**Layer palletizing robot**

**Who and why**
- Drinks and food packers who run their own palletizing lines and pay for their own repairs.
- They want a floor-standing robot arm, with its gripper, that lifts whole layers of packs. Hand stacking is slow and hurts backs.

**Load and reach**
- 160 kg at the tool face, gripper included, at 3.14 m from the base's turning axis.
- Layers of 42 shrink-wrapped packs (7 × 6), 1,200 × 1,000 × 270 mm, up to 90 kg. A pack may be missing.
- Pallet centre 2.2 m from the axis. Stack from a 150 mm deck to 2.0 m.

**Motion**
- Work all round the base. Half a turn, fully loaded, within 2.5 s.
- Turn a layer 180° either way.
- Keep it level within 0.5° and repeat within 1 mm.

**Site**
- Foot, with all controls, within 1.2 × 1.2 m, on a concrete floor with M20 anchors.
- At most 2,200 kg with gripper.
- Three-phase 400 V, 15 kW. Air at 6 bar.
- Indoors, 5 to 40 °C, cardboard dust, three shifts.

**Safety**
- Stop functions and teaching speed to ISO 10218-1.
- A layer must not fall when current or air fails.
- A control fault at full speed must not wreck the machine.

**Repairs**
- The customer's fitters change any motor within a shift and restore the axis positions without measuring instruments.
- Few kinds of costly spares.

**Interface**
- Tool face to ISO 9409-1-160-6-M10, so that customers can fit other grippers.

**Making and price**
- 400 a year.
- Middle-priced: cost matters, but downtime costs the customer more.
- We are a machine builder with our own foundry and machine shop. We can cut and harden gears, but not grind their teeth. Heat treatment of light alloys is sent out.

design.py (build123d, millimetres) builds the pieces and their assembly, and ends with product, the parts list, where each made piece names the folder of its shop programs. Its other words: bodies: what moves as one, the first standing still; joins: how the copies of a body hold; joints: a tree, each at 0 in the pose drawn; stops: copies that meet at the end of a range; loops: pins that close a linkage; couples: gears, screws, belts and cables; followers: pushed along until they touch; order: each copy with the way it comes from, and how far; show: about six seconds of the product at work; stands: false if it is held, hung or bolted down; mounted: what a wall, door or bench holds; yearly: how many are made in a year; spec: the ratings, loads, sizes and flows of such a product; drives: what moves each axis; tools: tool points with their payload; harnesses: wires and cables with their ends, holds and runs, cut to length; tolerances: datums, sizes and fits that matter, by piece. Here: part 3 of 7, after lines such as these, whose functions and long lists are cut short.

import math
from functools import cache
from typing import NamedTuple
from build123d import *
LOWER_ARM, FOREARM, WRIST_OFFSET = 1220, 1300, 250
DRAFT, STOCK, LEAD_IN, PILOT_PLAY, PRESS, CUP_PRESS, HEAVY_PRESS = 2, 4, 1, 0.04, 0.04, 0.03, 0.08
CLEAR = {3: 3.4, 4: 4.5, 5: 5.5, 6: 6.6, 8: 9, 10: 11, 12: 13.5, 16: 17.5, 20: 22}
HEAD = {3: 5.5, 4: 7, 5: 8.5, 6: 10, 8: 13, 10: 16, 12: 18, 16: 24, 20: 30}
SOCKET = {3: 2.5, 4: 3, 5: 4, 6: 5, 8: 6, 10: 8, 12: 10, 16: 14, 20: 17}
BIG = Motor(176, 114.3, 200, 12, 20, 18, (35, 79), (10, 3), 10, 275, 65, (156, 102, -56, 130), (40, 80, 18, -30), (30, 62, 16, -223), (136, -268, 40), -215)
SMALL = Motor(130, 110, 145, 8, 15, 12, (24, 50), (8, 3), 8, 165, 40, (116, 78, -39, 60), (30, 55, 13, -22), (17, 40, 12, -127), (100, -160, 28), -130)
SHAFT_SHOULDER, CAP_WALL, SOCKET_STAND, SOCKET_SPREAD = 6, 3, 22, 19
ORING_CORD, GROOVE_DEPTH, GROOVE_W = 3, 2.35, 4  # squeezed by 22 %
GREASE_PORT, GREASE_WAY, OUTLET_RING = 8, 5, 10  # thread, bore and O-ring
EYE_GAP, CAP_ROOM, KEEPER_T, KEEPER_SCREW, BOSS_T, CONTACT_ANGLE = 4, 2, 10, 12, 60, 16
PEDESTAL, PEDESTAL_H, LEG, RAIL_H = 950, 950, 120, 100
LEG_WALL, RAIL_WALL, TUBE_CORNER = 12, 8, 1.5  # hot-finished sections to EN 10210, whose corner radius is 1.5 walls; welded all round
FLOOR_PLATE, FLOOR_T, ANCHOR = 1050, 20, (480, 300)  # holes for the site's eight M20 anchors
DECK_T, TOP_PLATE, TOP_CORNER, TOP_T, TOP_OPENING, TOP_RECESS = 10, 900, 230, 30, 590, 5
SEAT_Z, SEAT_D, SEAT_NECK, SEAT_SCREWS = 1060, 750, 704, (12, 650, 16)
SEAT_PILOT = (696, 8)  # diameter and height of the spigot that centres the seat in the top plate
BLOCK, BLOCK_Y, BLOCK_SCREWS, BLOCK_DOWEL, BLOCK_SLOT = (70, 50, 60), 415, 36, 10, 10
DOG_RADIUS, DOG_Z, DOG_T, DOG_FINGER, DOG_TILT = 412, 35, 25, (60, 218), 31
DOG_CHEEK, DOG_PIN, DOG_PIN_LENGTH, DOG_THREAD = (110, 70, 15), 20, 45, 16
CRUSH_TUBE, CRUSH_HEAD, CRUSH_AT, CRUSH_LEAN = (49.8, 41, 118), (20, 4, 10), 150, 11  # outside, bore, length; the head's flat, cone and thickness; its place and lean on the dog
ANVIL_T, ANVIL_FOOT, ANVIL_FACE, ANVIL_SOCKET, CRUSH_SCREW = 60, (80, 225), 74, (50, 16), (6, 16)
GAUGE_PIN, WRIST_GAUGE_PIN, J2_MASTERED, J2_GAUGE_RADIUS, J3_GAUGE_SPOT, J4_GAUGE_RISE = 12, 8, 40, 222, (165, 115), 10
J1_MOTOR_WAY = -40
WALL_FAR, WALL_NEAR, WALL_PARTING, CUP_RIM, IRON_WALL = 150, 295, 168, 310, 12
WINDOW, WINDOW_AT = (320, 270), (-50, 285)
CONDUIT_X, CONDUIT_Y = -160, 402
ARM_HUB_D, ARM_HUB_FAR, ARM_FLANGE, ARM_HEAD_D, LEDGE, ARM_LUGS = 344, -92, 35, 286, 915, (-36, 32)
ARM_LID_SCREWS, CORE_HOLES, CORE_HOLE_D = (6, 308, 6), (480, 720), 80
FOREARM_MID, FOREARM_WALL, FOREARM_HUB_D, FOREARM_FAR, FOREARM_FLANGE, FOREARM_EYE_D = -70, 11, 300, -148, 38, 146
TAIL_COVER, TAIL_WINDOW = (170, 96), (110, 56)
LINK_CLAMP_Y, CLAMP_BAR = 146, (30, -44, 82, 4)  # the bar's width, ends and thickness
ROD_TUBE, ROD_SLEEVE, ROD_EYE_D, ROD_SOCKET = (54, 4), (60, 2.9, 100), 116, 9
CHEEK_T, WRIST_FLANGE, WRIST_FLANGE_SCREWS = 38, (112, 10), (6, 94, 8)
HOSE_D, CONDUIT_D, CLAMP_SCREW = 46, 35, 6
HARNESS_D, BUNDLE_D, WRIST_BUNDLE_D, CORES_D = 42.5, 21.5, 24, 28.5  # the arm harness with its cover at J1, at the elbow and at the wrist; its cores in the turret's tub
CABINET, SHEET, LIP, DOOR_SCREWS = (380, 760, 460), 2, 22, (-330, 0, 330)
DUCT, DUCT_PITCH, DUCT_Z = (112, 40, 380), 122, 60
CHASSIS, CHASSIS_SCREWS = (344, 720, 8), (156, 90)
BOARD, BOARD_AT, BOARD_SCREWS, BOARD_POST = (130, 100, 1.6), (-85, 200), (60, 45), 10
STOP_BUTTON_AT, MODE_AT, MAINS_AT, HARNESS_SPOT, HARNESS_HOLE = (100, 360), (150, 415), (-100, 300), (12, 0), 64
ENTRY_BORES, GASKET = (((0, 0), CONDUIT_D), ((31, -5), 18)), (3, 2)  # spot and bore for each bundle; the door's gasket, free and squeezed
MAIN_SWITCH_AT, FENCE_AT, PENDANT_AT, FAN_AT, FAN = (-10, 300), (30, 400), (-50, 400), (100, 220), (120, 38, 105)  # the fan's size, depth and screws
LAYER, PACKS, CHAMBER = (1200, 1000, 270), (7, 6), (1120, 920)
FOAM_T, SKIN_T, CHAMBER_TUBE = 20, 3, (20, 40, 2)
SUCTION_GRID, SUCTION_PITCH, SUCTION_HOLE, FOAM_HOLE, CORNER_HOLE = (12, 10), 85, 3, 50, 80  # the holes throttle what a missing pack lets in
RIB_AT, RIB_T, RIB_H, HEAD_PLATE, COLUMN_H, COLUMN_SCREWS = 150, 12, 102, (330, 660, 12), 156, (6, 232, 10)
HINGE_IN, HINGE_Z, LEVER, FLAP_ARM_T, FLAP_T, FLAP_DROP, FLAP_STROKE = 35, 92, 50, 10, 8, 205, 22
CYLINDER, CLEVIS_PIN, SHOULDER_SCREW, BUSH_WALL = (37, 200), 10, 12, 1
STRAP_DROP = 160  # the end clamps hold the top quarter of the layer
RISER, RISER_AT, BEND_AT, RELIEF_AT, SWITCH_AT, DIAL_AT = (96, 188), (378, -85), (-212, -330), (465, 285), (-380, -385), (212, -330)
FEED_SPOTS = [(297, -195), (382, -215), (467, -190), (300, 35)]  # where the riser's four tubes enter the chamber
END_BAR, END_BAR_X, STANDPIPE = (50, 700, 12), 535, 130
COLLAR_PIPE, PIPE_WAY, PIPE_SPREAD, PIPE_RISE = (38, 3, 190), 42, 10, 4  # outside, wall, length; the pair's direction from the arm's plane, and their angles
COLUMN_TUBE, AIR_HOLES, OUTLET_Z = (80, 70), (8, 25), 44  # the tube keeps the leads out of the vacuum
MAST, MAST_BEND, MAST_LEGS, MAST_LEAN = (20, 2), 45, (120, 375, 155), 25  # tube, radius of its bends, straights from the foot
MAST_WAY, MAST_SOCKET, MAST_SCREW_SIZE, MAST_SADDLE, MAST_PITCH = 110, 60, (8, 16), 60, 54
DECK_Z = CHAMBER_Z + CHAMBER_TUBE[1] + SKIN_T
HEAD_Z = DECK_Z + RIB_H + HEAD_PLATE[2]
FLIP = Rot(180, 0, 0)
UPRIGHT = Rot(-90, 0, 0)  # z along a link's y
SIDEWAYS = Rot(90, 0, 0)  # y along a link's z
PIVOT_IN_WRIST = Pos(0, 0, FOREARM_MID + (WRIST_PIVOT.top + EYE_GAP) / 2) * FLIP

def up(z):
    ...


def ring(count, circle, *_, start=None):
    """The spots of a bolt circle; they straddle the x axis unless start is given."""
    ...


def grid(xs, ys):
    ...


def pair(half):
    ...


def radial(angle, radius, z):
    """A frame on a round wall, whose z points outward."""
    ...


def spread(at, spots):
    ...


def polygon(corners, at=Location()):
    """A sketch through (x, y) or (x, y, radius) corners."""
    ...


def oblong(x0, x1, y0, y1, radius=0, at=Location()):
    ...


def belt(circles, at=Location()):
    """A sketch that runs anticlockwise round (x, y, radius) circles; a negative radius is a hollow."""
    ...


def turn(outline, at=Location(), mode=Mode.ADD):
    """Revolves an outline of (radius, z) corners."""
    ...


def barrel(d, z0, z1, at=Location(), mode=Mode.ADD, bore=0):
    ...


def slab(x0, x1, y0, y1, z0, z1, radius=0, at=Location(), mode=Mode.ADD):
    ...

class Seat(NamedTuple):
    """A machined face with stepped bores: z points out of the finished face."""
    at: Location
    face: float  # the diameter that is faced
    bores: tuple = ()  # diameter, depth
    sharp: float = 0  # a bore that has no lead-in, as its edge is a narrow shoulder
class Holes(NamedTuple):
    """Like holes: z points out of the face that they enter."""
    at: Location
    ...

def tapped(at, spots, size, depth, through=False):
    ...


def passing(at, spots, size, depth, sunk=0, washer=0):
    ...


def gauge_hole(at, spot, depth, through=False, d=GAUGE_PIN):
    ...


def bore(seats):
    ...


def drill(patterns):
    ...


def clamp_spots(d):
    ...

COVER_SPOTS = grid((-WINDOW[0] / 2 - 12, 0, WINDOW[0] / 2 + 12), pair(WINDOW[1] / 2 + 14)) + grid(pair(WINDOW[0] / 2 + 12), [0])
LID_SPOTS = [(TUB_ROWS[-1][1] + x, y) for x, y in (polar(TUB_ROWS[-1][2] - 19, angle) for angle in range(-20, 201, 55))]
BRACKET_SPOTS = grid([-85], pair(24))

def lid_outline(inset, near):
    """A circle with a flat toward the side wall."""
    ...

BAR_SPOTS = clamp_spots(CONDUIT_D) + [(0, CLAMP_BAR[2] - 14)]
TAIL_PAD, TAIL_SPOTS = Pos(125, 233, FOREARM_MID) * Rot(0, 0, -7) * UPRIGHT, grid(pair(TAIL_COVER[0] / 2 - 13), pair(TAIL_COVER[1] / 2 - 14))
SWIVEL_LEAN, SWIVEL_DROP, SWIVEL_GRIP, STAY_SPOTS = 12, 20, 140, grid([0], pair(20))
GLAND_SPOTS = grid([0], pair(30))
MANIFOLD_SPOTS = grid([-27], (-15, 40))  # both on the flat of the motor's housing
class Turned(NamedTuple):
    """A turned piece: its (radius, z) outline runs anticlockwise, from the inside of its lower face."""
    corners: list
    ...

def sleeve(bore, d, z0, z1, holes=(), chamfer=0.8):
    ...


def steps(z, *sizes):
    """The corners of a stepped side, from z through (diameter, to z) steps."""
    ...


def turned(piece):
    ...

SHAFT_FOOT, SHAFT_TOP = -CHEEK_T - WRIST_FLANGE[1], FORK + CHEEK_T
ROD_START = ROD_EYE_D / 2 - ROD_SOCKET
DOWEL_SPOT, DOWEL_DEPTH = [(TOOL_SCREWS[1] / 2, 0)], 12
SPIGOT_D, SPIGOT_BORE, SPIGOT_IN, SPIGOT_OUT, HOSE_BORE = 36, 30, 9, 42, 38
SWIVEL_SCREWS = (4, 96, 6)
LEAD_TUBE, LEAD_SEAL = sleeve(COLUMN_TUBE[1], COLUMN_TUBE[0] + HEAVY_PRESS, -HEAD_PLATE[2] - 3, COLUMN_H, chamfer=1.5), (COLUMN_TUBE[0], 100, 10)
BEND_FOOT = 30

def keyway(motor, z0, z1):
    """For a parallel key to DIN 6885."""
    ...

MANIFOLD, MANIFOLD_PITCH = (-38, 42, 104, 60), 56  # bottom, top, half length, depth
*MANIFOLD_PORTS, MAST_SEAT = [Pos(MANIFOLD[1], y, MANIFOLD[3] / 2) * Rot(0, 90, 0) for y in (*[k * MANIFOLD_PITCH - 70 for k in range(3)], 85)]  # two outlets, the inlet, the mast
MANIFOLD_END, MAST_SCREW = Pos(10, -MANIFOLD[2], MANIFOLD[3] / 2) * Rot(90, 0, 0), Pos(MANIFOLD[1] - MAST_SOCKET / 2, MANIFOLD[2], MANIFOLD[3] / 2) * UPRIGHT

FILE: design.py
MANIFOLD_HOLES = [passing(up(MANIFOLD[3]), MANIFOLD_SPOTS, 8, MANIFOLD[3], 16), Holes(MANIFOLD_END, [(0, 0)], SPIGOT_BORE, 162, through=True), Holes(MANIFOLD_END, [(0, 0)], SPIGOT_D, SPIGOT_IN, "reamed", True),
                  *[Holes(at, [(0, 0)], SPIGOT_BORE - 2, 34, through=True) for at in MANIFOLD_PORTS], *[Holes(at, [(0, 0)], SPIGOT_D, SPIGOT_IN + 2, "reamed", True) for at in MANIFOLD_PORTS],
                  Holes(MAST_SEAT, [(0, 0)], 10, MANIFOLD[1] - MANIFOLD[0], through=True, counterbore=(MAST[0] + 0.5, MAST_SOCKET)), tapped(MAST_SCREW, grid(pair(15), [0]), 8, 11, True)]
BLOCK_HOLES = [passing(up(BLOCK[2]), grid(pair(BLOCK_SCREWS / 2), [0]), 8, BLOCK[2], 9), gauge_hole(up(BLOCK[2]), (0, 0), BLOCK[2], True, BLOCK_DOWEL)]


def make_vacuum_manifold():
    with BuildPart() as part:
        slab(*MANIFOLD[:2], *pair(MANIFOLD[2]), 0, MANIFOLD[3])
        drill(MANIFOLD_HOLES)
    return part.part


def make_mastering_block():
    """Its reamed hole stands on a dowel in the top plate, and its radial slot takes the gauge pin that comes down through the turret's lug."""
    with BuildPart() as part:
        slab(*pair(BLOCK[0] / 2), *pair(BLOCK[1] / 2), 0, BLOCK[2])
        slab(*pair(GAUGE_PIN / 2), *pair(BLOCK[1] / 2), BLOCK[2] - BLOCK_SLOT, BLOCK[2], mode=Mode.SUBTRACT)
        drill(BLOCK_HOLES)
    return part.part


def cap_spots(motor):
    return ring(4, motor.size * 0.6)


def cap_shape(motor, wall):
    r, top = motor.size / 2 - 2 - wall, motor.cap - wall
    with BuildPart() as part:
        turn([(0, 0), (r, 0), (r - top * 0.06, top, motor.size / 8 - wall), (0, top)])
    return part.part


def encoder_cap(motor):
    with BuildPart() as part:
        add(cap_shape(motor, 0))
        add(cap_shape(motor, CAP_WALL), mode=Mode.SUBTRACT)
        drill([passing(up(motor.cap), cap_spots(motor), 4, CAP_WALL)])
    return part.part


def make_motor_cap():
    return encoder_cap(BIG)


def make_wrist_motor_cap():
    return encoder_cap(SMALL)


# ================================================================ sawn pieces, along z
class Tube(NamedTuple):
    width: float
    height: float
    wall: float
    radius: float
    length: float


PEDESTAL_LEG = Tube(LEG, LEG, LEG_WALL, TUBE_CORNER * LEG_WALL, PEDESTAL_H - RAIL_H - FLOOR_T)
LONG_RAIL = Tube(RAIL_H, LEG, RAIL_WALL, TUBE_CORNER * RAIL_WALL, PEDESTAL)
SHORT_RAIL = LONG_RAIL._replace(length=PEDESTAL - 2 * LEG)
CHAMBER_SIDE = Tube(CHAMBER_TUBE[1], CHAMBER_TUBE[0], CHAMBER_TUBE[2], 0, CHAMBER[0])
CHAMBER_END = CHAMBER_SIDE._replace(length=CHAMBER[1] - 2 * CHAMBER_TUBE[0])
CHAMBER_SPACER = CHAMBER_SIDE._replace(length=CHAMBER[1] - 140)  # the skins span 65 between two: 14 MPa at the welds at 0.6 bar of vacuum


def box_tube(tube):
    with BuildPart() as part:
        slab(*pair(tube.width / 2), *pair(tube.height / 2), *pair(tube.length / 2), tube.radius)
        slab(*pair(tube.width / 2 - tube.wall), *pair(tube.height / 2 - tube.wall), *pair(tube.length / 2), max(tube.radius - tube.wall, 0), mode=Mode.SUBTRACT)
    return part.part


def make_pedestal_leg():
    return box_tube(PEDESTAL_LEG)


def make_long_rail():
    return box_tube(LONG_RAIL)


def make_short_rail():
    return box_tube(SHORT_RAIL)


def make_chamber_side():
    return box_tube(CHAMBER_SIDE)


def make_chamber_end():
    return box_tube(CHAMBER_END)


def make_chamber_spacer():
    return box_tube(CHAMBER_SPACER)


def make_rod_tube():
    with BuildPart() as part:
        barrel(ROD_TUBE[0], ROD_START, FOREARM - ROD_START, bore=ROD_TUBE[0] - 2 * ROD_TUBE[1])
    return part.part


def make_collar_pipe():
    with BuildPart() as part:
        barrel(COLLAR_PIPE[0], 0, COLLAR_PIPE[2], bore=COLLAR_PIPE[0] - 2 * COLLAR_PIPE[1])
    return part.part


def after_bend(radius, angle):
    """Where a tube along z stands once it has been bent toward x."""
    return Pos(radius, 0) * Rot(0, angle, 0) * Pos(-radius, 0)


MAST_STEM = up(MAST_LEGS[0]) * after_bend(MAST_BEND, MAST_LEAN)
MAST_HEAD = MAST_STEM * up(MAST_LEGS[1]) * Rot(0, 0, 90)
MAST_ARM = MAST_HEAD * after_bend(MAST_BEND, 90)


def make_hose_mast():
    """It leans forward, and the hoses are clamped to its arm."""
    with BuildPart() as part:
        with BuildSketch(mode=Mode.PRIVATE) as section:
            Circle(MAST[0] / 2)
            Circle(MAST[0] / 2 - MAST[1], mode=Mode.SUBTRACT)
        for at, length in zip((Location(), MAST_STEM, MAST_ARM), MAST_LEGS):
            extrude(at * section.sketch, length)
        for at, angle in ((up(MAST_LEGS[0]), MAST_LEAN), (MAST_HEAD, 90)):
            revolve(at * section.sketch, Axis.Y.located(at * Pos(MAST_BEND, 0)), angle)
    return part.part


def make_rod_sleeve():
    with BuildPart() as part:
        barrel(ROD_SLEEVE[0], ROD_START, ROD_START + ROD_SLEEVE[2], bore=ROD_SLEEVE[0] - 2 * ROD_SLEEVE[1])
    return part.part


# ================================================================ plate and sheet
def disc(d, x=0, y=0):
    with BuildSketch() as sketch:
        with Locations((x, y)):
            Circle(d / 2)
    return sketch.sketch


def discs(d, spots):
    return [disc(d, *spot) for spot in spots]


def panel(width, height, radius=0):
    return oblong(*pair(width / 2), *pair(height / 2), radius)


def plate(outline, thickness, cutouts=(), holes=()):
    with BuildPart() as part:
        with BuildSketch():
            add(outline)
            if cutouts:
                add(list(cutouts), mode=Mode.SUBTRACT)
        extrude(amount=thickness)
        drill(holes)
    return part.part


def folded(corners, thickness, radius, at=Location()):
    """The section of a strip with square bends: its outside turns left through corners."""
    points = [Vector(*corner) for corner in corners]
    inward = [Vector(0, 0, 1).cross((b - a).normalized()) * thickness for a, b in zip(points, points[1:])]
    inside = [p + a + b for p, a, b in zip(points, [Vector()] + inward, inward + [Vector()])]

    def side(line, r):
        return [(p.X, p.Y, r) if 0 < k < len(line) - 1 else (p.X, p.Y) for k, p in enumerate(line)]

    return polygon(side(points, radius + thickness) + side(inside, radius)[::-1], at)


ANCHOR_SPOTS = grid(pair(ANCHOR[0]), pair(ANCHOR[1])) + grid(pair(ANCHOR[1]), pair(ANCHOR[0]))
CHASSIS_SPOTS = grid(pair(CHASSIS_SCREWS[0]), pair(CHASSIS_SCREWS[1]))
FLOOR_PLATE_HOLES = [tapped(up(FLOOR_T), CHASSIS_SPOTS, 8, FLOOR_T, True)]
BLOCK_ATS = [Rot(0, 0, way) * Pos(0, -BLOCK_Y) for way in (0, 180)]

TOP_PLATE_SEATS = [Seat(up(TOP_T), SEAT_NECK, ((SEAT_PILOT[0], TOP_RECESS),))]
TOP_PLATE_HOLES = [tapped(up(TOP_T - TOP_RECESS) * Rot(0, 0, J1_MOTOR_WAY), ring(*SEAT_SCREWS), SEAT_SCREWS[2], TOP_T - TOP_RECESS, True)]
TOP_PLATE_HOLES += [gauge_hole(at * up(TOP_T), (0, 0), DOWEL_DEPTH, d=BLOCK_DOWEL) for at in BLOCK_ATS]
TOP_PLATE_BLOCK_HOLES = [tapped(at * up(TOP_T), BLOCK_HOLES[0].spots, 8, TOP_T, True) for at in BLOCK_ATS]


def make_floor_plate():
    windows = [oblong(x - 95, x + 95, *pair(230), 40) for x in pair(320)] + [panel(240, 600, 40)]
    return plate(panel(FLOOR_PLATE, FLOOR_PLATE, 40), FLOOR_T, windows + discs(24, ANCHOR_SPOTS), FLOOR_PLATE_HOLES)


def make_deck_plate():
    return plate(panel(PEDESTAL - 2 * LONG_RAIL.radius - 10, PEDESTAL - 2 * LONG_RAIL.radius - 10, 10), DECK_T, [disc(SEAT_NECK)])


def top_plate_blank():
    a, b = TOP_PLATE / 2, TOP_PLATE / 2 - TOP_CORNER
    return plate(polygon([(x, y, 10) for x, y in ((a, -b), (a, b), (b, a), (-b, a), (-a, b), (-a, -b), (-b, -a), (b, -a))]), TOP_T, [disc(TOP_OPENING)])


def make_top_plate():
    with BuildPart() as part:
        add(top_plate_blank())
        bore(TOP_PLATE_SEATS)
        drill(TOP_PLATE_HOLES + TOP_PLATE_BLOCK_HOLES)
    return part.part


DOG_GAP = DOG_T + 1
DOG_CHEEK_HOLES, DOG_HOLES = ([Holes(up(thickness), [(0, 0)], DOG_PIN + 0.5, thickness, through=True)] for thickness in (DOG_CHEEK[2], DOG_T))
TAPPED_CHEEK_HOLES = [tapped(up(DOG_CHEEK[2]), [(0, 0)], DOG_THREAD, DOG_CHEEK[2], True)]
# The head of a crush tube, from the dog's pin: the rim of its flat touches the dog's flank
CRUSH_IN_DOG = Rot(0, 0, -DOG_TILT) * Pos(DOG_FINGER[0] / 2, CRUSH_AT) * Rot(0, 0, -CRUSH_LEAN) * Pos(0, CRUSH_HEAD[0] / 2) * Rot(0, -90, 0)
ANVIL_MOUTH = up(ANVIL_T / 2) * CRUSH_IN_DOG * up(ANVIL_SOCKET[1] - CRUSH_TUBE[2])
ANVIL_SCREW = ANVIL_MOUTH * up(-ANVIL_SOCKET[1] / 2) * UPRIGHT
ANVIL_HOLES = [Holes(ANVIL_MOUTH, [(0, 0)], 10, ANVIL_SOCKET[1] + 12, counterbore=ANVIL_SOCKET), tapped(ANVIL_SCREW * up(ANVIL_FACE / 2), [(0, 0)], CRUSH_SCREW[0], (ANVIL_FACE - ANVIL_SOCKET[0]) / 2 + 1, True)]


def make_stop_dog():
    """Tipped to either side, it lies on a crush tube with its flank."""
    half, length = DOG_FINGER[0] / 2, DOG_FINGER[1]
    return plate(polygon([(-half, -half, half - 2), (half, -half, half - 2), (half, length, 4), (-half, length, 4)]), DOG_T, holes=DOG_HOLES)


def dog_anvil_blank():
    low, high, back = (tuple((ANVIL_MOUTH * Pos(0, y, z)).position)[:2] for y, z in ((-ANVIL_FACE / 2, 0), (ANVIL_FACE / 2, 0), (ANVIL_FACE / 2, -2 * ANVIL_SOCKET[1])))
    return plate(polygon([(ANVIL_FOOT[0], -DOG_Z), (ANVIL_FOOT[1], -DOG_Z), (*back, 10), (*high, 3), (*low, 6), (ANVIL_FOOT[0], 20 - DOG_Z, 6)]), ANVIL_T)


def make_dog_anvil():
    with BuildPart() as part:
        add(dog_anvil_blank())
        drill(ANVIL_HOLES)
    return part.part


def dog_cheek(holes):
    half = [(DOG_CHEEK[0] / 2, -DOG_Z), (30, DOG_CHEEK[1] - DOG_Z, 20)]
    return plate(polygon(half + [(-x, *rest) for x, *rest in half[::-1]]), DOG_CHEEK[2], holes=holes)


def make_dog_cheek():
    return dog_cheek(DOG_CHEEK_HOLES)


def make_tapped_dog_cheek():
    return dog_cheek(TAPPED_CHEEK_HOLES)


def make_clamp_bar():
    return plate(oblong(*pair(CLAMP_BAR[0] / 2), *CLAMP_BAR[1:3], 6), CLAMP_BAR[3], discs(CLEAR[CLAMP_SCREW], BAR_SPOTS))


COVER_T, SLOT = 4, (48, 100)
COVER_CLAMP, COVER_SLOT = Pos(CONDUIT_X - WINDOW_AT[0], CONDUIT_Y - WINDOW_AT[1], COVER_T) * Rot(0, 0, 90), Pos(CONDUIT_X - WINDOW_AT[0], CONDUIT_Y - WINDOW_AT[1] - 72)
TURRET_COVER_HOLES = [tapped(COVER_CLAMP, clamp_spots(CONDUIT_D), CLAMP_SCREW, COVER_T, True)]


def make_turret_cover():
    return plate(panel(WINDOW[0] + 50, WINDOW[1] + 52, 20), COVER_T, discs(CLEAR[6], COVER_SPOTS) + [COVER_SLOT * panel(*SLOT, 23)], TURRET_COVER_HOLES)


def make_tub_lid():
    return plate(lid_outline(6, WALL_FAR - 5), SHEET, discs(CLEAR[6], LID_SPOTS))


def make_arm_lid():
    return plate(disc(ARM_HUB_D - 16), SHEET, discs(CLEAR[6], ring(*ARM_LID_SCREWS)))


BRACKET_BACK, BRACKET_H, BRACKET_W, BRACKET_CLAMP_Z = -HARNESS_D / 2 - 5, 92, 90, 70
BRACKET_CLAMP = Pos(BRACKET_BACK, 0, BRACKET_CLAMP_Z) * Rot(0, 90, 0)
BRACKET_SECTION = [(-100, 0), (BRACKET_BACK, 0), (BRACKET_BACK, BRACKET_H)]
BRACKET_FOOT_HOLES = [passing(up(COVER_T), BRACKET_SPOTS, 6, COVER_T)]
BRACKET_HOLES = [tapped(BRACKET_CLAMP, clamp_spots(HARNESS_D), CLAMP_SCREW, COVER_T, True)]


def make_harness_bracket():
    """Holds the harness on the axis of J1"""
    with BuildPart() as part:
        extrude(folded(BRACKET_SECTION, COVER_T, COVER_T, SIDEWAYS), BRACKET_W / 2, both=True)
        drill(BRACKET_FOOT_HOLES + BRACKET_HOLES)
    return part.part


CLINCH_HOLE = 8.7
DOOR_AT = Pos(-CABINET[0] / 2, 0, CABINET[2] / 2) * Rot(0, -90, 0)
DOOR_SPOTS, HANDLE_SPOTS = grid(pair(CABINET[2] / 2 - 13), DOOR_SCREWS), grid([120], pair(60))
BACK_WALL = Pos(CABINET[0] / 2, 0, CABINET[2] / 2) * Rot(0, 90, 0)
RESISTOR, RESISTOR_FOOT, RESISTOR_BOX, GUARD_GAP, GUARD_T = (110, 480, 55), 25, (28, 44), 20, 1  # the brake resistor stands off the outside of the back wall, under its guard
RESISTOR_SPOTS, RESISTOR_GLANDS = grid(pair(RESISTOR[0] / 2 + GUARD_GAP + 15), pair(200)), grid([-168], pair(130))  # the glands of its thermal contact and of its power
SHELL_SECTION = [(way * CABINET[0] / 2, z) for way, z in ((-1, LIP), (-1, 0), (1, 0), (1, CABINET[2]), (-1, CABINET[2]), (-1, CABINET[2] - LIP))]
SHELL_HOLES = [Holes(at, spots, d, SHEET, through=True) for at, spots, d in (
    (DOOR_AT, DOOR_SPOTS, CLINCH_HOLE), (up(CABINET[2]), BRACKET_SPOTS, CLINCH_HOLE), (BACK_WALL, RESISTOR_SPOTS, CLINCH_HOLE),
    (up(CABINET[2]), [HARNESS_SPOT], HARNESS_HOLE), (BACK_WALL, RESISTOR_GLANDS, 16.5), (up(SHEET), CHASSIS_SPOTS, CLEAR[8]))]
DUCT_SECTION = [(-DUCT[0] / 2, 0), (-DUCT[0] / 2, -DUCT[1]), (DUCT[0] / 2, -DUCT[1]), (DUCT[0] / 2, 0)]


def make_cabinet_shell():
    with BuildPart() as part:
        extrude(folded(SHELL_SECTION, SHEET, SHEET, SIDEWAYS), CABINET[1] / 2 - SHEET, both=True)
        drill(SHELL_HOLES)
    return part.part


def cabinet_end(cutouts):
    return plate(oblong(*pair(CABINET[0] / 2), 0, CABINET[2], 2 * SHEET), SHEET, cutouts)


def make_cabinet_vent_end():
    return cabinet_end([oblong(x - 40, x + 40, y, y + 10, 4) for x in (-DUCT_PITCH, 0, DUCT_PITCH) for y in range(320, 420, 20)])


PANEL_SPOTS, FAN_SPOTS = [STOP_BUTTON_AT, MAIN_SWITCH_AT, FENCE_AT, PENDANT_AT, MODE_AT], grid(pair(FAN[2] / 2), pair(FAN[2] / 2))


def make_cabinet_switch_end():
    """The fan blows filtered air in here, which keeps dust out of the cabinet and leaves through the ducts at the other end."""
    return cabinet_end(discs(22.5, PANEL_SPOTS) + [disc(25.5, *MAINS_AT)] + [Pos(*FAN_AT) * cutout for cutout in [disc(FAN[0] - 6)] + discs(CLEAR[4], FAN_SPOTS)])


DOOR_SIZE = CABINET[2] - 6, CABINET[1] + 6


def make_cabinet_door():
    return plate(panel(*DOOR_SIZE, 8), SHEET, discs(CLEAR[6], DOOR_SPOTS + HANDLE_SPOTS))


def make_air_duct():
    with BuildPart() as part:
        extrude(folded(DUCT_SECTION, SHEET, SHEET), DUCT[2])
    return part.part


def make_duct_roof():
    return plate(oblong(*pair(DUCT_PITCH + DUCT[0] / 2), -DUCT[1], 0, 2), SHEET)


class Unit(NamedTuple):
    """A bought unit on the controller's chassis, with an ear at each end"""
    x: float
    y: float
    size: tuple

    @property
    def spots(self):
        return grid([self.x + x for x in pair(self.size[0] / 2 + 8)], [self.y + y for y in pair(self.size[1] / 4)])


AMPLIFIER, PROCESSOR, TRANSFORMER, BATTERY = Unit(0, 0, (250, 220, 160)), Unit(-85, -265, (120, 170, 200)), Unit(85, -295, (120, 100, 120)), Unit(85, -180, (90, 70, 45))
SUPPLY, BREAKER, CONTACTORS = Unit(-85, 320, (120, 60, 110)), Unit(85, 322, (72, 60, 80)), [Unit(85, 242, (56, 64, 85)), Unit(85, 162, (56, 64, 85))]
SAFETY = Unit(-85, -145, (120, 45, 115))
UNIT_SPOTS = [spot for unit in (AMPLIFIER, PROCESSOR, SAFETY, TRANSFORMER, BATTERY, SUPPLY, BREAKER, *CONTACTORS) for spot in unit.spots]
BOARD_SPOTS, EAR = grid((-BOARD_SCREWS[0], 0, BOARD_SCREWS[0]), pair(BOARD_SCREWS[1])), 3.5
EARTH_SPOTS, DOOR_EARTH_AT, EARTH_COLLAR = [(152, 280), (152, 215), (-125, 130)], (20, -320), 10  # for the mains, the amplifier and the door
CHASSIS_HOLES = [tapped(up(CHASSIS[2]), UNIT_SPOTS, 5, CHASSIS[2], True), tapped(Pos(*BOARD_AT, CHASSIS[2]), BOARD_SPOTS, 3, CHASSIS[2], True), tapped(up(CHASSIS[2]), EARTH_SPOTS, 6, CHASSIS[2], True)]


def make_chassis_plate():
    return plate(panel(*CHASSIS[:2], 8), CHASSIS[2], discs(CLEAR[8], CHASSIS_SPOTS), CHASSIS_HOLES)


def make_stop_board():
    return plate(panel(*BOARD[:2]), BOARD[2], discs(3.2, BOARD_SPOTS))


def make_tail_cover():
    return plate(panel(*TAIL_COVER, 8), SHEET, discs(CLEAR[6], TAIL_SPOTS))


SWIVEL_FLANGE, SWIVEL_SHOULDER, SWIVEL_RING, SWIVEL_LEGS = 6, 9, (76, 54), (165, 45)  # the ring's diameter and width; the lengths of inlet and outlet
SWIVEL_IN_WRIST = PIVOT_IN_WRIST * up(SHAFT_TOP + 1 + KEEPER_T)
SWIVEL_LEVELS = [SWIVEL_SHOULDER + 1 + SWIVEL_RING[1] / 2 + k * (SWIVEL_RING[1] + 1) for k in (0, 1)]
STAY_T, STAY_REACH = 6, FOREARM_MID - SWIVEL_IN_WRIST.position.Z + SWIVEL_LEVELS[0]
STAY_CLAMP = Pos(0, STAY_REACH) * FLIP
STAY_HOLES = [tapped(STAY_CLAMP, clamp_spots(HOSE_D), CLAMP_SCREW, STAY_T, True)]


def make_swivel_stay():
    return plate(oblong(*pair(15), -33, STAY_REACH + 46, 6), STAY_T, discs(CLEAR[6], STAY_SPOTS), STAY_HOLES)


SUCTION_SPOTS = grid(*[[(k - (count - 1) / 2) * SUCTION_PITCH for k in range(count)] for count in SUCTION_GRID])
RELIEF_SPOTS = [RELIEF_AT, (-RELIEF_AT[0], -RELIEF_AT[1])]
SOCKET_SPOTS = [*RELIEF_SPOTS, SWITCH_AT, DIAL_AT, *FEED_SPOTS]
VALVES_AT, VALVE_SPOTS = Pos(40, -285), grid(pair(112), [0])
HEAD_PLATE_HOLES = [tapped(up(HEAD_PLATE[2]), ring(*COLUMN_SCREWS), COLUMN_SCREWS[2], HEAD_PLATE[2], True), tapped(VALVES_AT * up(HEAD_PLATE[2]), VALVE_SPOTS, 6, HEAD_PLATE[2], True)]
HEAD_PLATE_SEAT = Seat(up(HEAD_PLATE[2]), LEAD_SEAL[1] + 4, ((LEAD_SEAL[1], LEAD_SEAL[2]),))
BAR_UNIT_Y, BAR_UNIT_SPOTS = 250, grid([0], pair(45))  # where an end bar carries the regulator or the air reservoir
END_BAR_HOLES = [tapped(Pos(0, -BAR_UNIT_Y, END_BAR[2]), BAR_UNIT_SPOTS, 6, END_BAR[2], True)]
SOCKET_H = 16
CHAMBER_SOCKET = sleeve(0, 34, 0, SOCKET_H, [tapped(up(SOCKET_H), [(0, 0)], 16, SOCKET_H, True)])


def make_chamber_socket():
    return turned(CHAMBER_SOCKET)


def make_suction_pad():
    """A corner pack covers only one opening, which therefore grows outward."""
    x, y = SUCTION_SPOTS[-1]
    shift, corners = (CORNER_HOLE - FOAM_HOLE) / 2, grid(pair(x), pair(y))
    openings = discs(FOAM_HOLE, [at for at in SUCTION_SPOTS if at not in corners]) + discs(CORNER_HOLE, grid(pair(x + shift), pair(y + shift)))
    return plate(panel(*CHAMBER, 10), FOAM_T, openings)


def make_suction_plate():
    return plate(panel(*CHAMBER), SKIN_T, discs(SUCTION_HOLE, SUCTION_SPOTS))


def make_chamber_deck():
    return plate(panel(*CHAMBER), SKIN_T, [disc(SPIGOT_D, *BEND_AT)] + discs(18, SOCKET_SPOTS))


def head_plate_blank():
    return plate(panel(*HEAD_PLATE[:2], 25), HEAD_PLATE[2], [oblong(*pair(110), y - 30, y + 30, 20) for y in (*pair(200), 280)] + [disc(LEAD_SEAL[1] - 10)])


def make_head_plate():
    with BuildPart() as part:
        add(head_plate_blank())
        bore([HEAD_PLATE_SEAT])
        drill(HEAD_PLATE_HOLES)
    return part.part


def make_end_bar():
    """Ties the ends of the long ribs."""
    return plate(panel(*END_BAR[:2], 12), END_BAR[2], holes=END_BAR_HOLES)


def hinge_x(side):
    """From the middle to the hinge of flap 0 to 3, counted anticlockwise from +x."""
    return LAYER[side % 2] / 2 - HINGE_IN


def rib_holes(side):
    return [tapped(up(RIB_T), grid(pair(hinge_x(side)), [HINGE_Z - DECK_Z]), 10, RIB_T, True)]


def rib(side):
    """The two pairs are halved into each other."""
    end, low = hinge_x(side) + 17, HINGE_Z - DECK_Z + 14
    half = [(end, 0, 10), (end, low, 12), (end - 170 + 30 * side, RIB_H, 60)] if side else [(end, 0, 10), (end, low, 12), (end - 16, RIB_H, 6)]
    laps = [oblong(x - RIB_T / 2 - 0.4, x + RIB_T / 2 + 0.4, *((RIB_H / 2, RIB_H + 1) if side else (-1, RIB_H / 2))) for x in pair(RIB_AT)]
    chord, bays = 22, [(12, RIB_AT - 25), (RIB_AT + 25, 330), (352, 520)][:3 - side]
    windows = [oblong(*sorted((way * x0, way * x1)), chord, RIB_H - chord, 10) for x0, x1 in bays for way in (1, -1)]
    return plate(polygon(half + [(-x, y, r) for x, y, r in half[::-1]]), RIB_T, laps + windows, rib_holes(side))


def make_long_rib():
    return rib(0)


def make_cross_rib():
    return rib(1)


FLAP_TOP, FLAP_BAR = 14, 36
FLAP_ARM_HOLES = [Holes(up(FLAP_ARM_T), [(0, 0)], SHOULDER_SCREW + 2 * BUSH_WALL, FLAP_ARM_T, "reamed", True), Holes(up(FLAP_ARM_T), [(0, LEVER)], CLEVIS_PIN + 2 * BUSH_WALL, FLAP_ARM_T, "reamed", True)]
LUG_HOLES = [Holes(up(FLAP_ARM_T), [(0, 0)], CLEVIS_PIN + 2 * BUSH_WALL, FLAP_ARM_T, "reamed", True)]


def make_flap_arm():
    return plate(polygon([(-17, -17, 15), (HINGE_IN, FLAP_TOP - FLAP_BAR + 2), (HINGE_IN, FLAP_TOP - 2), (13, 22, 12), (11, LEVER + 12, 10), (-11, LEVER + 12, 10)]), FLAP_ARM_T, holes=FLAP_ARM_HOLES)


def cylinder_lug(side):
    """A strut in line with the cylinder, from its rear pin to the rib behind it."""
    root = RIB_AT + RIB_T / 2 + CYLINDER[1] - hinge_x(side)
    return plate(polygon([(root, -45), (-20, -12, 30), (12, -12, 11), (12, 12, 11), (root, 12)]), FLAP_ARM_T, holes=LUG_HOLES)


def make_cylinder_lug():
    return cylinder_lug(1)


def make_long_cylinder_lug():
    return cylinder_lug(0)


def make_side_flap():
    """Two open wings that press on the long side of the layer; x is down, y along the hinge."""
    bar = FLAP_BAR - FLAP_TOP
    wing = [(-FLAP_TOP, 195, 10), (FLAP_DROP - 40, 480, 10), (FLAP_DROP - 15, 480, 8), (FLAP_DROP - 15, 150, 10), (FLAP_DROP + 15, 130, 8), (FLAP_DROP + 15, 45, 10), (120, 60, 10), (bar, 145, 6)]
    window = [(28, 182, 8), (FLAP_DROP - 35, 415, 5), (FLAP_DROP - 35, 150, 8), (110, 122, 8)]
    return plate(polygon(wing + [(x, -y, r) for x, y, r in wing[::-1]]), FLAP_T, [polygon([(x, way * y, r) for x, y, r in window]) for way in (1, -1)])


def make_end_flap():
    """Three splayed straps that press on the short side of the layer."""
    bar, straps = FLAP_BAR - FLAP_TOP, []
    for y in (210, 0, -210):
        half = 17 + abs(y) / 20
        straps += [(bar, y + half, 6), (STRAP_DROP, y * 2 + half, 6), (STRAP_DROP, y * 2 - half, 6), (bar, y - half, 6)]
    return plate(polygon([(-FLAP_TOP, 185, 8), *straps[1:-1], (-FLAP_TOP, -185, 8)]), FLAP_T)


# ================================================================ bought parts
def socket(size, z0, z1):
    with BuildSketch(Plane.XY.offset(z0)) as sketch:
        RegularPolygon(size / 2, 6, major_radius=False)
    return sketch.sketch, z1 - z0


def shank(size, length):
    return [(0, -length), (size / 2 - 0.5, -length), (size / 2, 0.5 - length)]


@cache
def cap_screw(size, length):
    r = HEAD[size] / 2
    with BuildPart() as part:
        turn(shank(size, length) + [(size / 2, 0), (r, 0), (r, 0.9 * size), (r - 0.09 * size, size), (0, size)])
        extrude(*socket(SOCKET[size], 0.45 * size, size), mode=Mode.SUBTRACT)
    return part.part


@cache
def flat_screw(size, length):
    with BuildPart() as part:
        turn(shank(size, length) + [(size / 2, -0.62 * size), (1.12 * size, 0), (0, 0)])
        extrude(*socket(round(size * 2 / 3), -0.44 * size, 0), mode=Mode.SUBTRACT)
    return part.part


@cache
def bush(bore, *sizes, z=0):
    """A plain stepped ring, from z through (diameter, to z) steps."""
    with BuildPart() as part:
        turn([(bore / 2, z), *steps(z, *sizes), (bore / 2, sizes[-1][1])])
    return part.part


@cache
def inner_ring(bore, d, width):
    """A bearing's inner ring; its balls are one ring with it"""
    r, s = bore / 2, (d - bore) / 2
    with BuildPart() as part:
        turn([(r, 0.6), (r + 0.6, 0), (r + 0.33 * s, 0), (r + 0.33 * s, 0.2 * width), (r + 0.6 * s, 0.2 * width), (r + 0.8 * s - 0.03, 0.35 * width), (r + 0.8 * s - 0.03, 0.65 * width), (r + 0.6 * s, 0.8 * width), (r + 0.33 * s, 0.8 * width), (r + 0.33 * s, width), (r + 0.6, width), (r, width - 0.6)])
    return part.part


@cache
def outer_ring(bore, d, width):
    r, s = bore / 2, (d - bore) / 2
    with BuildPart() as part:
        turn([(r + 0.68 * s, 0), (d / 2 - 0.6, 0), (d / 2, 0.6), (d / 2, width - 0.6), (d / 2 - 0.6, width), (r + 0.68 * s, width), (r + 0.68 * s, 0.74 * width), (r + 0.8 * s, 0.65 * width), (r + 0.8 * s, 0.35 * width), (r + 0.68 * s, 0.26 * width)])
    return part.part


def race(pivot, z):
    """A point of the cup's raceway; z = 0 is the cone's wide face."""
    return pivot.cup[0] / 2 - (z + pivot.cup[1] - pivot.bearing[2]) * math.tan(math.radians(CONTACT_ANGLE)), z


def bearing_cone(pivot):
    """Its rollers and cage are one ring with it"""
    (bore, d, width), nose = pivot.bearing, pivot.cone_nose / 2
    rollers = [(r - 0.03, z) for r, z in (race(pivot, width - pivot.cup[1] + 1), race(pivot, width - 2))]
    with BuildPart() as part:
        turn([(bore / 2, pivot.fillet + 0.3), (bore / 2 + pivot.fillet + 0.3, 0), *steps(0, ((bore + d) / 2, rollers[0][1])), *rollers, (nose, width - 2), (nose, width), (bore / 2 + 0.6, width), (bore / 2, width - 0.6)])
    return part.part


def bearing_cup(pivot):
    r, width = pivot.bearing[1] / 2, pivot.bearing[2]
    face = width - pivot.cup[1]
    with BuildPart() as part:
        turn([race(pivot, face), (r - 0.3, face), (r, face + 0.3), (r, width - 0.6), (r - 0.6, width), race(pivot, width)])
    return part.part


@cache
def lip_seal(bore, d, width):
    r, s = bore / 2, (d - bore) / 2
    with BuildPart() as part:
        turn([(r + 1, 0), (d / 2, 0), (d / 2, width), (d / 2 - 1.5, width), (d / 2 - 1.5, 2), (r + s / 2, 2), (r + s / 2, width - 1), (r - 0.5, width - 1), (r - 0.5, width - 2.5)])
    return part.part


@cache
def o_ring(bore):
    with BuildPart() as part:
        Torus((bore + ORING_CORD) / 2, ORING_CORD / 2)
    return part.part


def o_ring_bore(unit):
    return round(unit.pilot) + 6


def groove(bore, at):
    barrel(bore + ORING_CORD + GROOVE_W, 0, GROOVE_DEPTH, at, Mode.SUBTRACT, bore + ORING_CORD - GROOVE_W)


def main_bearing(reducer):
    """Bore, outside and width of the two angular-contact bearings, and where they stand."""
    s, d = round(reducer.output / 14), reducer.output + 14
    return (d - 2 * s, d, s), (6 - reducer.back, reducer.front - 24 - s)


def reducer_case(reducer, threaded=False):
    (_, d, s), (low, high) = main_bearing(reducer)
    nose, thread = reducer.front - 13, reducer.case_screws[2]
    with BuildPart() as part:
        turn(Turned(steps(-reducer.back, (reducer.pilot - PILOT_PLAY, 0), reducer.flange, (reducer.pilot, nose)) + steps(nose, (d, high), (d - s / 2, low + s), (d, -reducer.back))).outline)
        groove(o_ring_bore(reducer), Location())
        drill([Holes(up(reducer.flange[1]), ring(*reducer.case_screws), thread if threaded else CLEAR[thread], reducer.flange[1], through=True)])
    return part.part


OUTPUT_THREAD = 2  # depth of a reducer's tapped holes, in diameters


def output_seal(reducer):
    return reducer.output, main_bearing(reducer)[0][1], 8


def tube_seal(reducer):
    return reducer.tube, round(reducer.tube * 1.3), 10


def reducer_output(reducer):
    (bore, _, s), (low, high) = main_bearing(reducer)
    thread, room = reducer.output_screws[2], reducer.sleeve[0] + 2
    with BuildPart() as part:
        side = steps(-reducer.back, (bore + s / 2, low), (bore, high + s), (bore + s / 2, high + s + 1), (reducer.output - PILOT_PLAY, reducer.front))
        turn(Turned([(0, -reducer.back), *side, (0, reducer.front)]).outline)
        barrel(room, -reducer.back, reducer.sleeve[1] + (1 if reducer.tube else 14), mode=Mode.SUBTRACT)
        if reducer.tube:
            barrel(reducer.tube + 6, 0, reducer.front, mode=Mode.SUBTRACT)
            barrel(tube_seal(reducer)[1], reducer.front - 22, reducer.front, mode=Mode.SUBTRACT)
            barrel(input_bearing(reducer)[1], -reducer.back + 2, -reducer.back + 2 + input_bearing(reducer)[2], mode=Mode.SUBTRACT)
            barrel(4, -5, 34, Pos(*reducer.outlet, reducer.front) * Rot(0, -135, 0), Mode.SUBTRACT)  # from behind the output's seal
            groove(OUTLET_RING, Pos(*reducer.outlet, reducer.front) * FLIP)
        drill([Holes(up(reducer.front), ring(*reducer.output_screws), thread, OUTPUT_THREAD * thread, through=True)])
    return part.part


def input_bearing(reducer):
    """The ball bearing of a hollow reducer's input."""
    return reducer.sleeve[0], round(reducer.sleeve[0] * 1.25, -1), round(reducer.sleeve[0] / 7.5)


def hollow_input(reducer, stage):
    seat = 2 - reducer.back
    with BuildPart() as part:
        add(bush(reducer.tube + 6, (reducer.sleeve[0] - PILOT_PLAY, seat - 2), (reducer.sleeve[0] + 1, seat), (reducer.sleeve[0], seat + input_bearing(reducer)[2]), (reducer.sleeve[0] + 1, reducer.sleeve[1]), z=stage.input_z))
        drill([Holes(up(stage.input_z) * FLIP, ring(*stage.screws), stage.screws[2], 2.5 * stage.screws[2], through=True)])
    return part.part


def input_gear(reducer):
    """z = 0 is the motor's flange."""
    motor, top = reducer.motor, reducer.sleeve[1] - reducer.motor_z
    with BuildPart() as part:
        turn(steps(SHAFT_SHOULDER, (reducer.sleeve[0], top)) + steps(top, (CLEAR[motor.end_screw], motor.shaft[1] + 1), (motor.shaft[0], SHAFT_SHOULDER)))
        keyway(motor, 0, motor.shaft[1] + 1)
    return part.part


def socket_ats(motor):
    """The mouths of a motor's power and encoder sockets."""
    return [Pos(-motor.size / 2 - SOCKET_STAND, y, motor.sockets) for y in pair(SOCKET_SPREAD)]


def motor_frame(motor):
    a, front, rear, brake = motor.size / 2, motor.front_bearing, motor.rear_bearing, motor.brake
    with BuildPart() as part:
        slab(*pair(a), *pair(a), -motor.flange, 0, motor.screw + 2)
        barrel(motor.pilot - PILOT_PLAY, 0, 3)
        with BuildSketch(Plane.XY.offset(-motor.body)) as sketch:
            RegularPolygon(a - 1, 8, major_radius=False, rotation=22.5)
            fillet(sketch.vertices(), 14)
        extrude(amount=motor.body - motor.flange)
        for at, d in zip(socket_ats(motor), (28, 18)):
            slab(-d / 2, SOCKET_STAND + 2, *pair(d / 2), -32, -8, 4, at)
            barrel(d - 3, -8, 0, at)
        inside = steps(3, (front[0] + 15, front[3] + front[2]), (front[1], front[3]), (front[1] - 8, front[3] - 4), (motor.stator[0], rear[3] + rear[2] + 3), (rear[1], rear[3]), (rear[1] - 6, brake[1] + brake[2]), (brake[0], brake[1]), (14, -motor.body))
        turn([(0, 3), *inside, (0, -motor.body)], mode=Mode.SUBTRACT)
        groove(o_ring_bore(motor), FLIP)
        drill([passing(Location(), ring(4, motor.circle), motor.screw, motor.flange)])
    return part.part


def motor_stator(motor):
    d, bore, top, length = motor.stator
    with BuildPart() as part:
        barrel(d, top - length, top, bore=bore)
        turn([(bore / 2 + 3, top - length - 11, 5), (d / 2 - 5, top - length - 11, 5), (d / 2 - 5, top + 11, 5), (bore / 2 + 3, top + 11, 5)])  # end windings
    return part.part


def motor_rotor(motor):
    """Shaft, magnets and key."""
    (d, length), front, rear, (_, bore, top, stack) = motor.shaft, motor.front_bearing, motor.rear_bearing, motor.stator
    with BuildPart() as part:
        add(bush(0, (12, motor.brake[1] + 2), (rear[0], rear[3] + rear[2]), (rear[0] + 6, top - stack), (bore - 2, top), (front[0] + 6, front[3]), (front[0], SHAFT_SHOULDER), (d - 0.02, length), z=-motor.body - 18))
        slab(0, d / 2 + motor.key[1], *pair(motor.key[0] / 2), SHAFT_SHOULDER + 4, length - 3)
        barrel(motor.end_screw, length - 25, length, mode=Mode.SUBTRACT)
    return part.part


def motor_brake(motor):
    d, z, length = motor.brake
    with BuildPart() as part:
        barrel(d, z, z + length, bore=motor.rear_bearing[0] + 10)
        barrel(d - 14, z + 5, z + 11.4, mode=Mode.SUBTRACT)
    return part.part


def brake_disc(motor):
    return bush(motor.rear_bearing[0], (motor.brake[0] - 18, motor.brake[1] + 11.2), z=motor.brake[1] + 5.2)


def shaft_seal(motor):
    return lip_seal(motor.front_bearing[0], motor.front_bearing[0] + 15, 7)


def pinion_washer(motor):
    return bush(CLEAR[motor.end_screw], (motor.shaft[0] + 12, 4))


def encoder_disc():
    return bush(12, (18, 14), (48, 16), z=9)


def motor_encoder(motor):
    """z = 0 is the back of the motor; four posts take the cap's screws."""
    top = motor.cap - CAP_WALL
    with BuildPart() as part:
        add(bush(0, (motor.size * 0.72, 5), (64, 28)))
        for at in spread(Location(), cap_spots(motor)):
            barrel(10, 0, top, at)
            barrel(4, top - 12, top, at, Mode.SUBTRACT)
        add(bush(0, (14, 8), (52, 22)), mode=Mode.SUBTRACT)
    return part.part


@cache
def clamp(d, insert=0):
    """A two-ear pipe clamp whose bore runs along x; its hinge and catch are left out"""
    r, height = d / 2 + 5, d / 2 + 5
    with BuildPart() as part:
        extrude(polygon([(-r, 0), (r, 0), (r, height + r, r - 1), (-r, height + r, r - 1)], Plane.YZ.location), 15, both=True)
        slab(*pair(15), *pair(r + 16), 0, CLAMP_EAR, 8)
        barrel(insert or d, -20, 20, up(height) * Rot(0, 90, 0), Mode.SUBTRACT)
        drill([passing(up(CLAMP_EAR), clamp_spots(d), CLAMP_SCREW, CLAMP_EAR)])
    return part.part


CLAMP_EAR, GLAND_H, TIE_BRIDGE, CUFF = 5, 22, 7, 50


def flange_gland(d):
    with BuildPart() as part:
        extrude(belt([(0, -30, 9), (0, 0, 24), (0, 30, 9), (0, 0, 24)]), CLAMP_EAR)
        barrel(d + 12, 0, GLAND_H)
        barrel(d, 0, GLAND_H, mode=Mode.SUBTRACT)
        drill([passing(up(CLAMP_EAR), GLAND_SPOTS, CLAMP_SCREW, CLAMP_EAR)])
    return part.part


def make_cover_grommet():
    with BuildPart() as part:
        extrude(panel(*SLOT, 23), COVER_T)
        extrude(up(COVER_T) * panel(SLOT[0] + 10, SLOT[1] + 10, 28), 2)
        extrude(panel(SLOT[0] - 4, SLOT[1] - 4, 21), COVER_T + 2, mode=Mode.SUBTRACT)
    return part.part


def make_cabinet_grommet():
    """Its two halves close round the bundles, and are one piece here"""
    with BuildPart() as part:
        add(bush(0, (HARNESS_HOLE + 2, -SHEET), (HARNESS_HOLE, 0), (HARNESS_HOLE + 4, 2), z=-SHEET - 8))
        for spot, d in ENTRY_BORES:
            barrel(d, -20, 20, Pos(Vector(*spot) - Vector(*HARNESS_SPOT)), Mode.SUBTRACT)
    return part.part


def make_door_gasket():
    return plate(panel(DOOR_SIZE[0] - 2, DOOR_SIZE[1] - 2, 7), GASKET[0], [panel(CABINET[2] - 2 * LIP, DOOR_SIZE[1] - 38)] + discs(CLEAR[6], DOOR_SPOTS))


def dowel(d, length):
    return turned(sleeve(0, d, 0, length, chamfer=d / 10))


def washer(bore, d, thickness):
    return bush(bore, (d, thickness))


def hex_part(flats, z0, z1, body, bore=0):
    with BuildPart() as part:
        extrude(*socket(flats, z0, z1))
        if body:
            add(body)
        if bore:
            barrel(bore, -50, 50, mode=Mode.SUBTRACT)
    return part.part


def make_grease_nipple():
    return hex_part(11, 0, 5, bush(0, (8, 0), (4.5, 10), (6.5, 15), z=-8))


def make_drain_plug():
    return hex_part(13, 0, 6, bush(0, (8, 0), z=-8))


def socket_plug(body, key, top):
    with BuildPart() as part:
        add(body)
        extrude(*socket(key, top - key, top), mode=Mode.SUBTRACT)
    return part.part


def make_outlet_plug():
    return socket_plug(bush(0, (GREASE_PORT, 0), z=-8), 4, 0)


def make_lifting_plug():
    """Closes the thread for the arm's lifting eye."""
    return socket_plug(bush(0, (20, 0), (36, 6), z=-14), 10, 6)


def make_board_post():
    with BuildPart() as part:
        add(hex_part(5.5, 0, BOARD_POST, bush(0, (3, 0), z=-4)))
        barrel(3, BOARD_POST - 6, BOARD_POST, mode=Mode.SUBTRACT)
    return part.part


def earth_stud(foot):
    """The ring lug lies between the collar and the nut."""
    return hex_part(10, EARTH_COLLAR + 1, EARTH_COLLAR + 6, bush(0, *[(6, 0)] * bool(foot), (12, EARTH_COLLAR), (6, EARTH_COLLAR + 8), z=-foot))


def make_earth_terminal():
    return hex_part(13, 0, EARTH_COLLAR, earth_stud(CHASSIS[2] - 1))


def make_door_earth_stud():
    return earth_stud(0)


def make_main_switch():
    with BuildPart() as part:
        add(bush(0, (22, 0), (64, 6), (46, 16), z=-22))
        slab(*pair(6), *pair(24), 16, 32, 4)
    return part.part


SWITCH_DEPTH, SOCKET_DEPTH = 72, 32

def make_main_switch_block():
    """The contact block goes on the handle's neck from behind; the spindle between the two is left out"""
    with BuildPart() as part:
        slab(*pair(30), *pair(30), -SWITCH_DEPTH, -SHEET - 6, 4)
        barrel(22, -24, 0, mode=Mode.SUBTRACT)
    return part.part


def panel_socket():
    return bush(0, (20, -14), (22, 0), (28, 4), (20, 16), z=-SOCKET_DEPTH)


def make_cabinet_fan():
    """z = 0 is the face on the wall; frame and impeller are one piece"""
    with BuildPart() as part:
        slab(*pair(FAN[0] / 2), *pair(FAN[0] / 2), -FAN[1], 0, 6)
        barrel(FAN[0] - 6, -FAN[1], 0, mode=Mode.SUBTRACT)
        barrel(50, 4 - FAN[1], -4)
        for k in range(7):
            slab(20, FAN[0] / 2 - 2, *pair(1), *pair(14), at=Rot(0, 0, 360 * k / 7) * up(-FAN[1] / 2) * Rot(40, 0, 0))
        drill([Holes(Location(), FAN_SPOTS, 4, 10, through=True)])
    return part.part


FILTER_T = 12


def make_fan_filter():
    """The cassette with its finger guard; the mat is left out"""
    slots = [oblong(*pair(round(math.sqrt(56 ** 2 - abs(y) ** 2))), y - 4, y + 4, 3) for y in range(-45, 46, 10)]
    with BuildPart() as part:
        add(plate(panel(FAN[0] + 6, FAN[0] + 6, 8), FILTER_T, slots + discs(CLEAR[4], FAN_SPOTS)))
        barrel(FAN[0] - 2, 0, FILTER_T - 2, mode=Mode.SUBTRACT)
    return part.part


def resistor_boxes(spare=0, foot=RESISTOR_FOOT + 10, mode=Mode.ADD):
    """The terminal boxes of the thermal contact and of the winding."""
    for _, y in RESISTOR_GLANDS:
        slab(-RESISTOR_BOX[0], 2, *pair(RESISTOR_BOX[1] / 2 + spare), foot, RESISTOR_FOOT + RESISTOR[2] - 6 + spare, at=Pos(-RESISTOR[0] / 2, y), mode=mode)


def resistor_feet(z0, z1):
    for x, y in RESISTOR_SPOTS[2:]:
        slab(*pair(x + 11), y - 12, y + 12, z0, z1, 4)
    drill([passing(up(z1), RESISTOR_SPOTS, 6, z1 - z0)])


def make_brake_resistor():
    width, length, height = RESISTOR
    with BuildPart() as part:
        extrude(oblong(*pair(width / 2), RESISTOR_FOOT, RESISTOR_FOOT + height, 5, SIDEWAYS), length / 2, both=True)
        resistor_boxes()
        for _, y in RESISTOR_SPOTS[:2]:
            slab(*pair(width / 2 - 10), y - 2, y + 2, 0, RESISTOR_FOOT)
        resistor_feet(0, EAR)
    return part.part


def make_resistor_guard():
    """Slots of 8 let the air rise through it and keep fingers out."""
    x, y, top = RESISTOR[0] / 2 + GUARD_GAP, RESISTOR[1] / 2 + GUARD_GAP, RESISTOR_FOOT + RESISTOR[2] + GUARD_GAP
    with BuildPart() as part:
        slab(*pair(x), *pair(y), EAR, top)
        resistor_feet(EAR, EAR + GUARD_T)
        slab(*pair(x - GUARD_T), *pair(y - GUARD_T), 0, top - GUARD_T, mode=Mode.SUBTRACT)
        resistor_boxes(2, 0, Mode.SUBTRACT)
        with BuildSketch(Plane.YZ):
            with Locations(*[(along, top / 2 + 3) for along in range(-240, 241, 16) if all(abs(along - box) > RESISTOR_BOX[1] / 2 + 10 for _, box in RESISTOR_GLANDS)]):
                Rectangle(8, top - 30)
        extrude(amount=x, both=True, mode=Mode.SUBTRACT)
    return part.part


def make_tie_mount():
    """The tie passes under its bridge; the cable lies along x."""
    with BuildPart() as part:
        slab(*pair(14), *pair(14), 0, 2, 3)
        slab(*pair(7), *pair(3), 0, TIE_BRIDGE, 1)
        slab(*pair(3), *pair(4), 2, TIE_BRIDGE - 2, mode=Mode.SUBTRACT)
    return part.part


def make_hose_cuff():
    """It is screwed onto the hose's corrugation; its band clip is left out"""
    return bush(HOSE_BORE, (HOSE_D + 2, CUFF / 2), (HOSE_D + 8, CUFF))


SWIVEL_INLET, SWIVEL_OUTLET = (radial(way, leg, z) for way, leg, z in zip((180, 0), SWIVEL_LEGS, SWIVEL_LEVELS))


def swivel_leg(mouth, length):
    barrel(HOSE_D, -length, 0, mouth)
    barrel(HOSE_BORE, 0, SPIGOT_OUT - 6, mouth)
    barrel(SPIGOT_BORE, -length, SPIGOT_OUT, mouth, Mode.SUBTRACT)


def make_hose_swivel_stem():
    """The air comes in by four holes under the ring, and leaves by the head."""
    (d, width), (ring_z, head_z) = SWIVEL_RING, SWIVEL_LEVELS
    with BuildPart() as part:
        add(bush(0, (WRIST_FLANGE[0], SWIVEL_FLANGE), (d - 16, SWIVEL_SHOULDER), (HOSE_D - 0.1, head_z - width / 2), (d - 16, head_z + width / 2)))
        swivel_leg(SWIVEL_OUTLET, SWIVEL_LEGS[1])
        barrel(SPIGOT_D, SWIVEL_FLANGE + 8, head_z + 20, mode=Mode.SUBTRACT)
        for way in (45, 135):
            barrel(22, *pair(d / 2), radial(way, 0, ring_z), Mode.SUBTRACT)
        drill([passing(up(SWIVEL_FLANGE), ring(*SWIVEL_SCREWS), SWIVEL_SCREWS[2], SWIVEL_FLANGE)])
    return part.part


def make_hose_swivel_ring():
    """Its bearings and seals are left out"""
    (d, width), z = SWIVEL_RING, SWIVEL_LEVELS[0]
    with BuildPart() as part:
        barrel(d, z - width / 2, z + width / 2)
        swivel_leg(SWIVEL_INLET, SWIVEL_LEGS[0])
        barrel(HOSE_D, z - width / 2, z + width / 2, mode=Mode.SUBTRACT)
        barrel(d - 8, z - 18, z + 18, mode=Mode.SUBTRACT)
    return part.part


BEND_RADIUS, BEND_LEG = 85, 30
BEND_START = up(HEAD_Z + OUTLET_Z - DECK_Z - BEND_FOOT - 6 - BEND_RADIUS)
BEND_MOUTH = BEND_START * after_bend(BEND_RADIUS, 90) * up(BEND_LEG)


def make_hose_bend():
    with BuildPart() as part:
        barrel(HOSE_D + 6, 0, BEND_START.position.Z, bore=HOSE_BORE)
        revolve(part.faces().sort_by(Axis.Z)[-1], Axis.Y.located(BEND_START * Pos(BEND_RADIUS, 0)), 90)
        barrel(HOSE_D + 8, -BEND_LEG, 0, BEND_MOUTH, bore=HOSE_BORE)
    return part.part


MAST_CLAMP_HOSE = Pos(-(MAST[0] + HOSE_D) / 2 - 4, 0) * SIDEWAYS


def make_mast_clamp():
    """Two rings at right angles; their hinges and catches are left out"""
    with BuildPart() as part:
        barrel(MAST[0] + 10, *pair(14))
        barrel(HOSE_D + 6, *pair(11), MAST_CLAMP_HOSE)
        slab(-MAST[0] / 2 - 8, 0, *pair(9), *pair(12))
        barrel(MAST[0], *pair(14), mode=Mode.SUBTRACT)
        barrel(HOSE_D, *pair(15), MAST_CLAMP_HOSE, Mode.SUBTRACT)
    return part.part
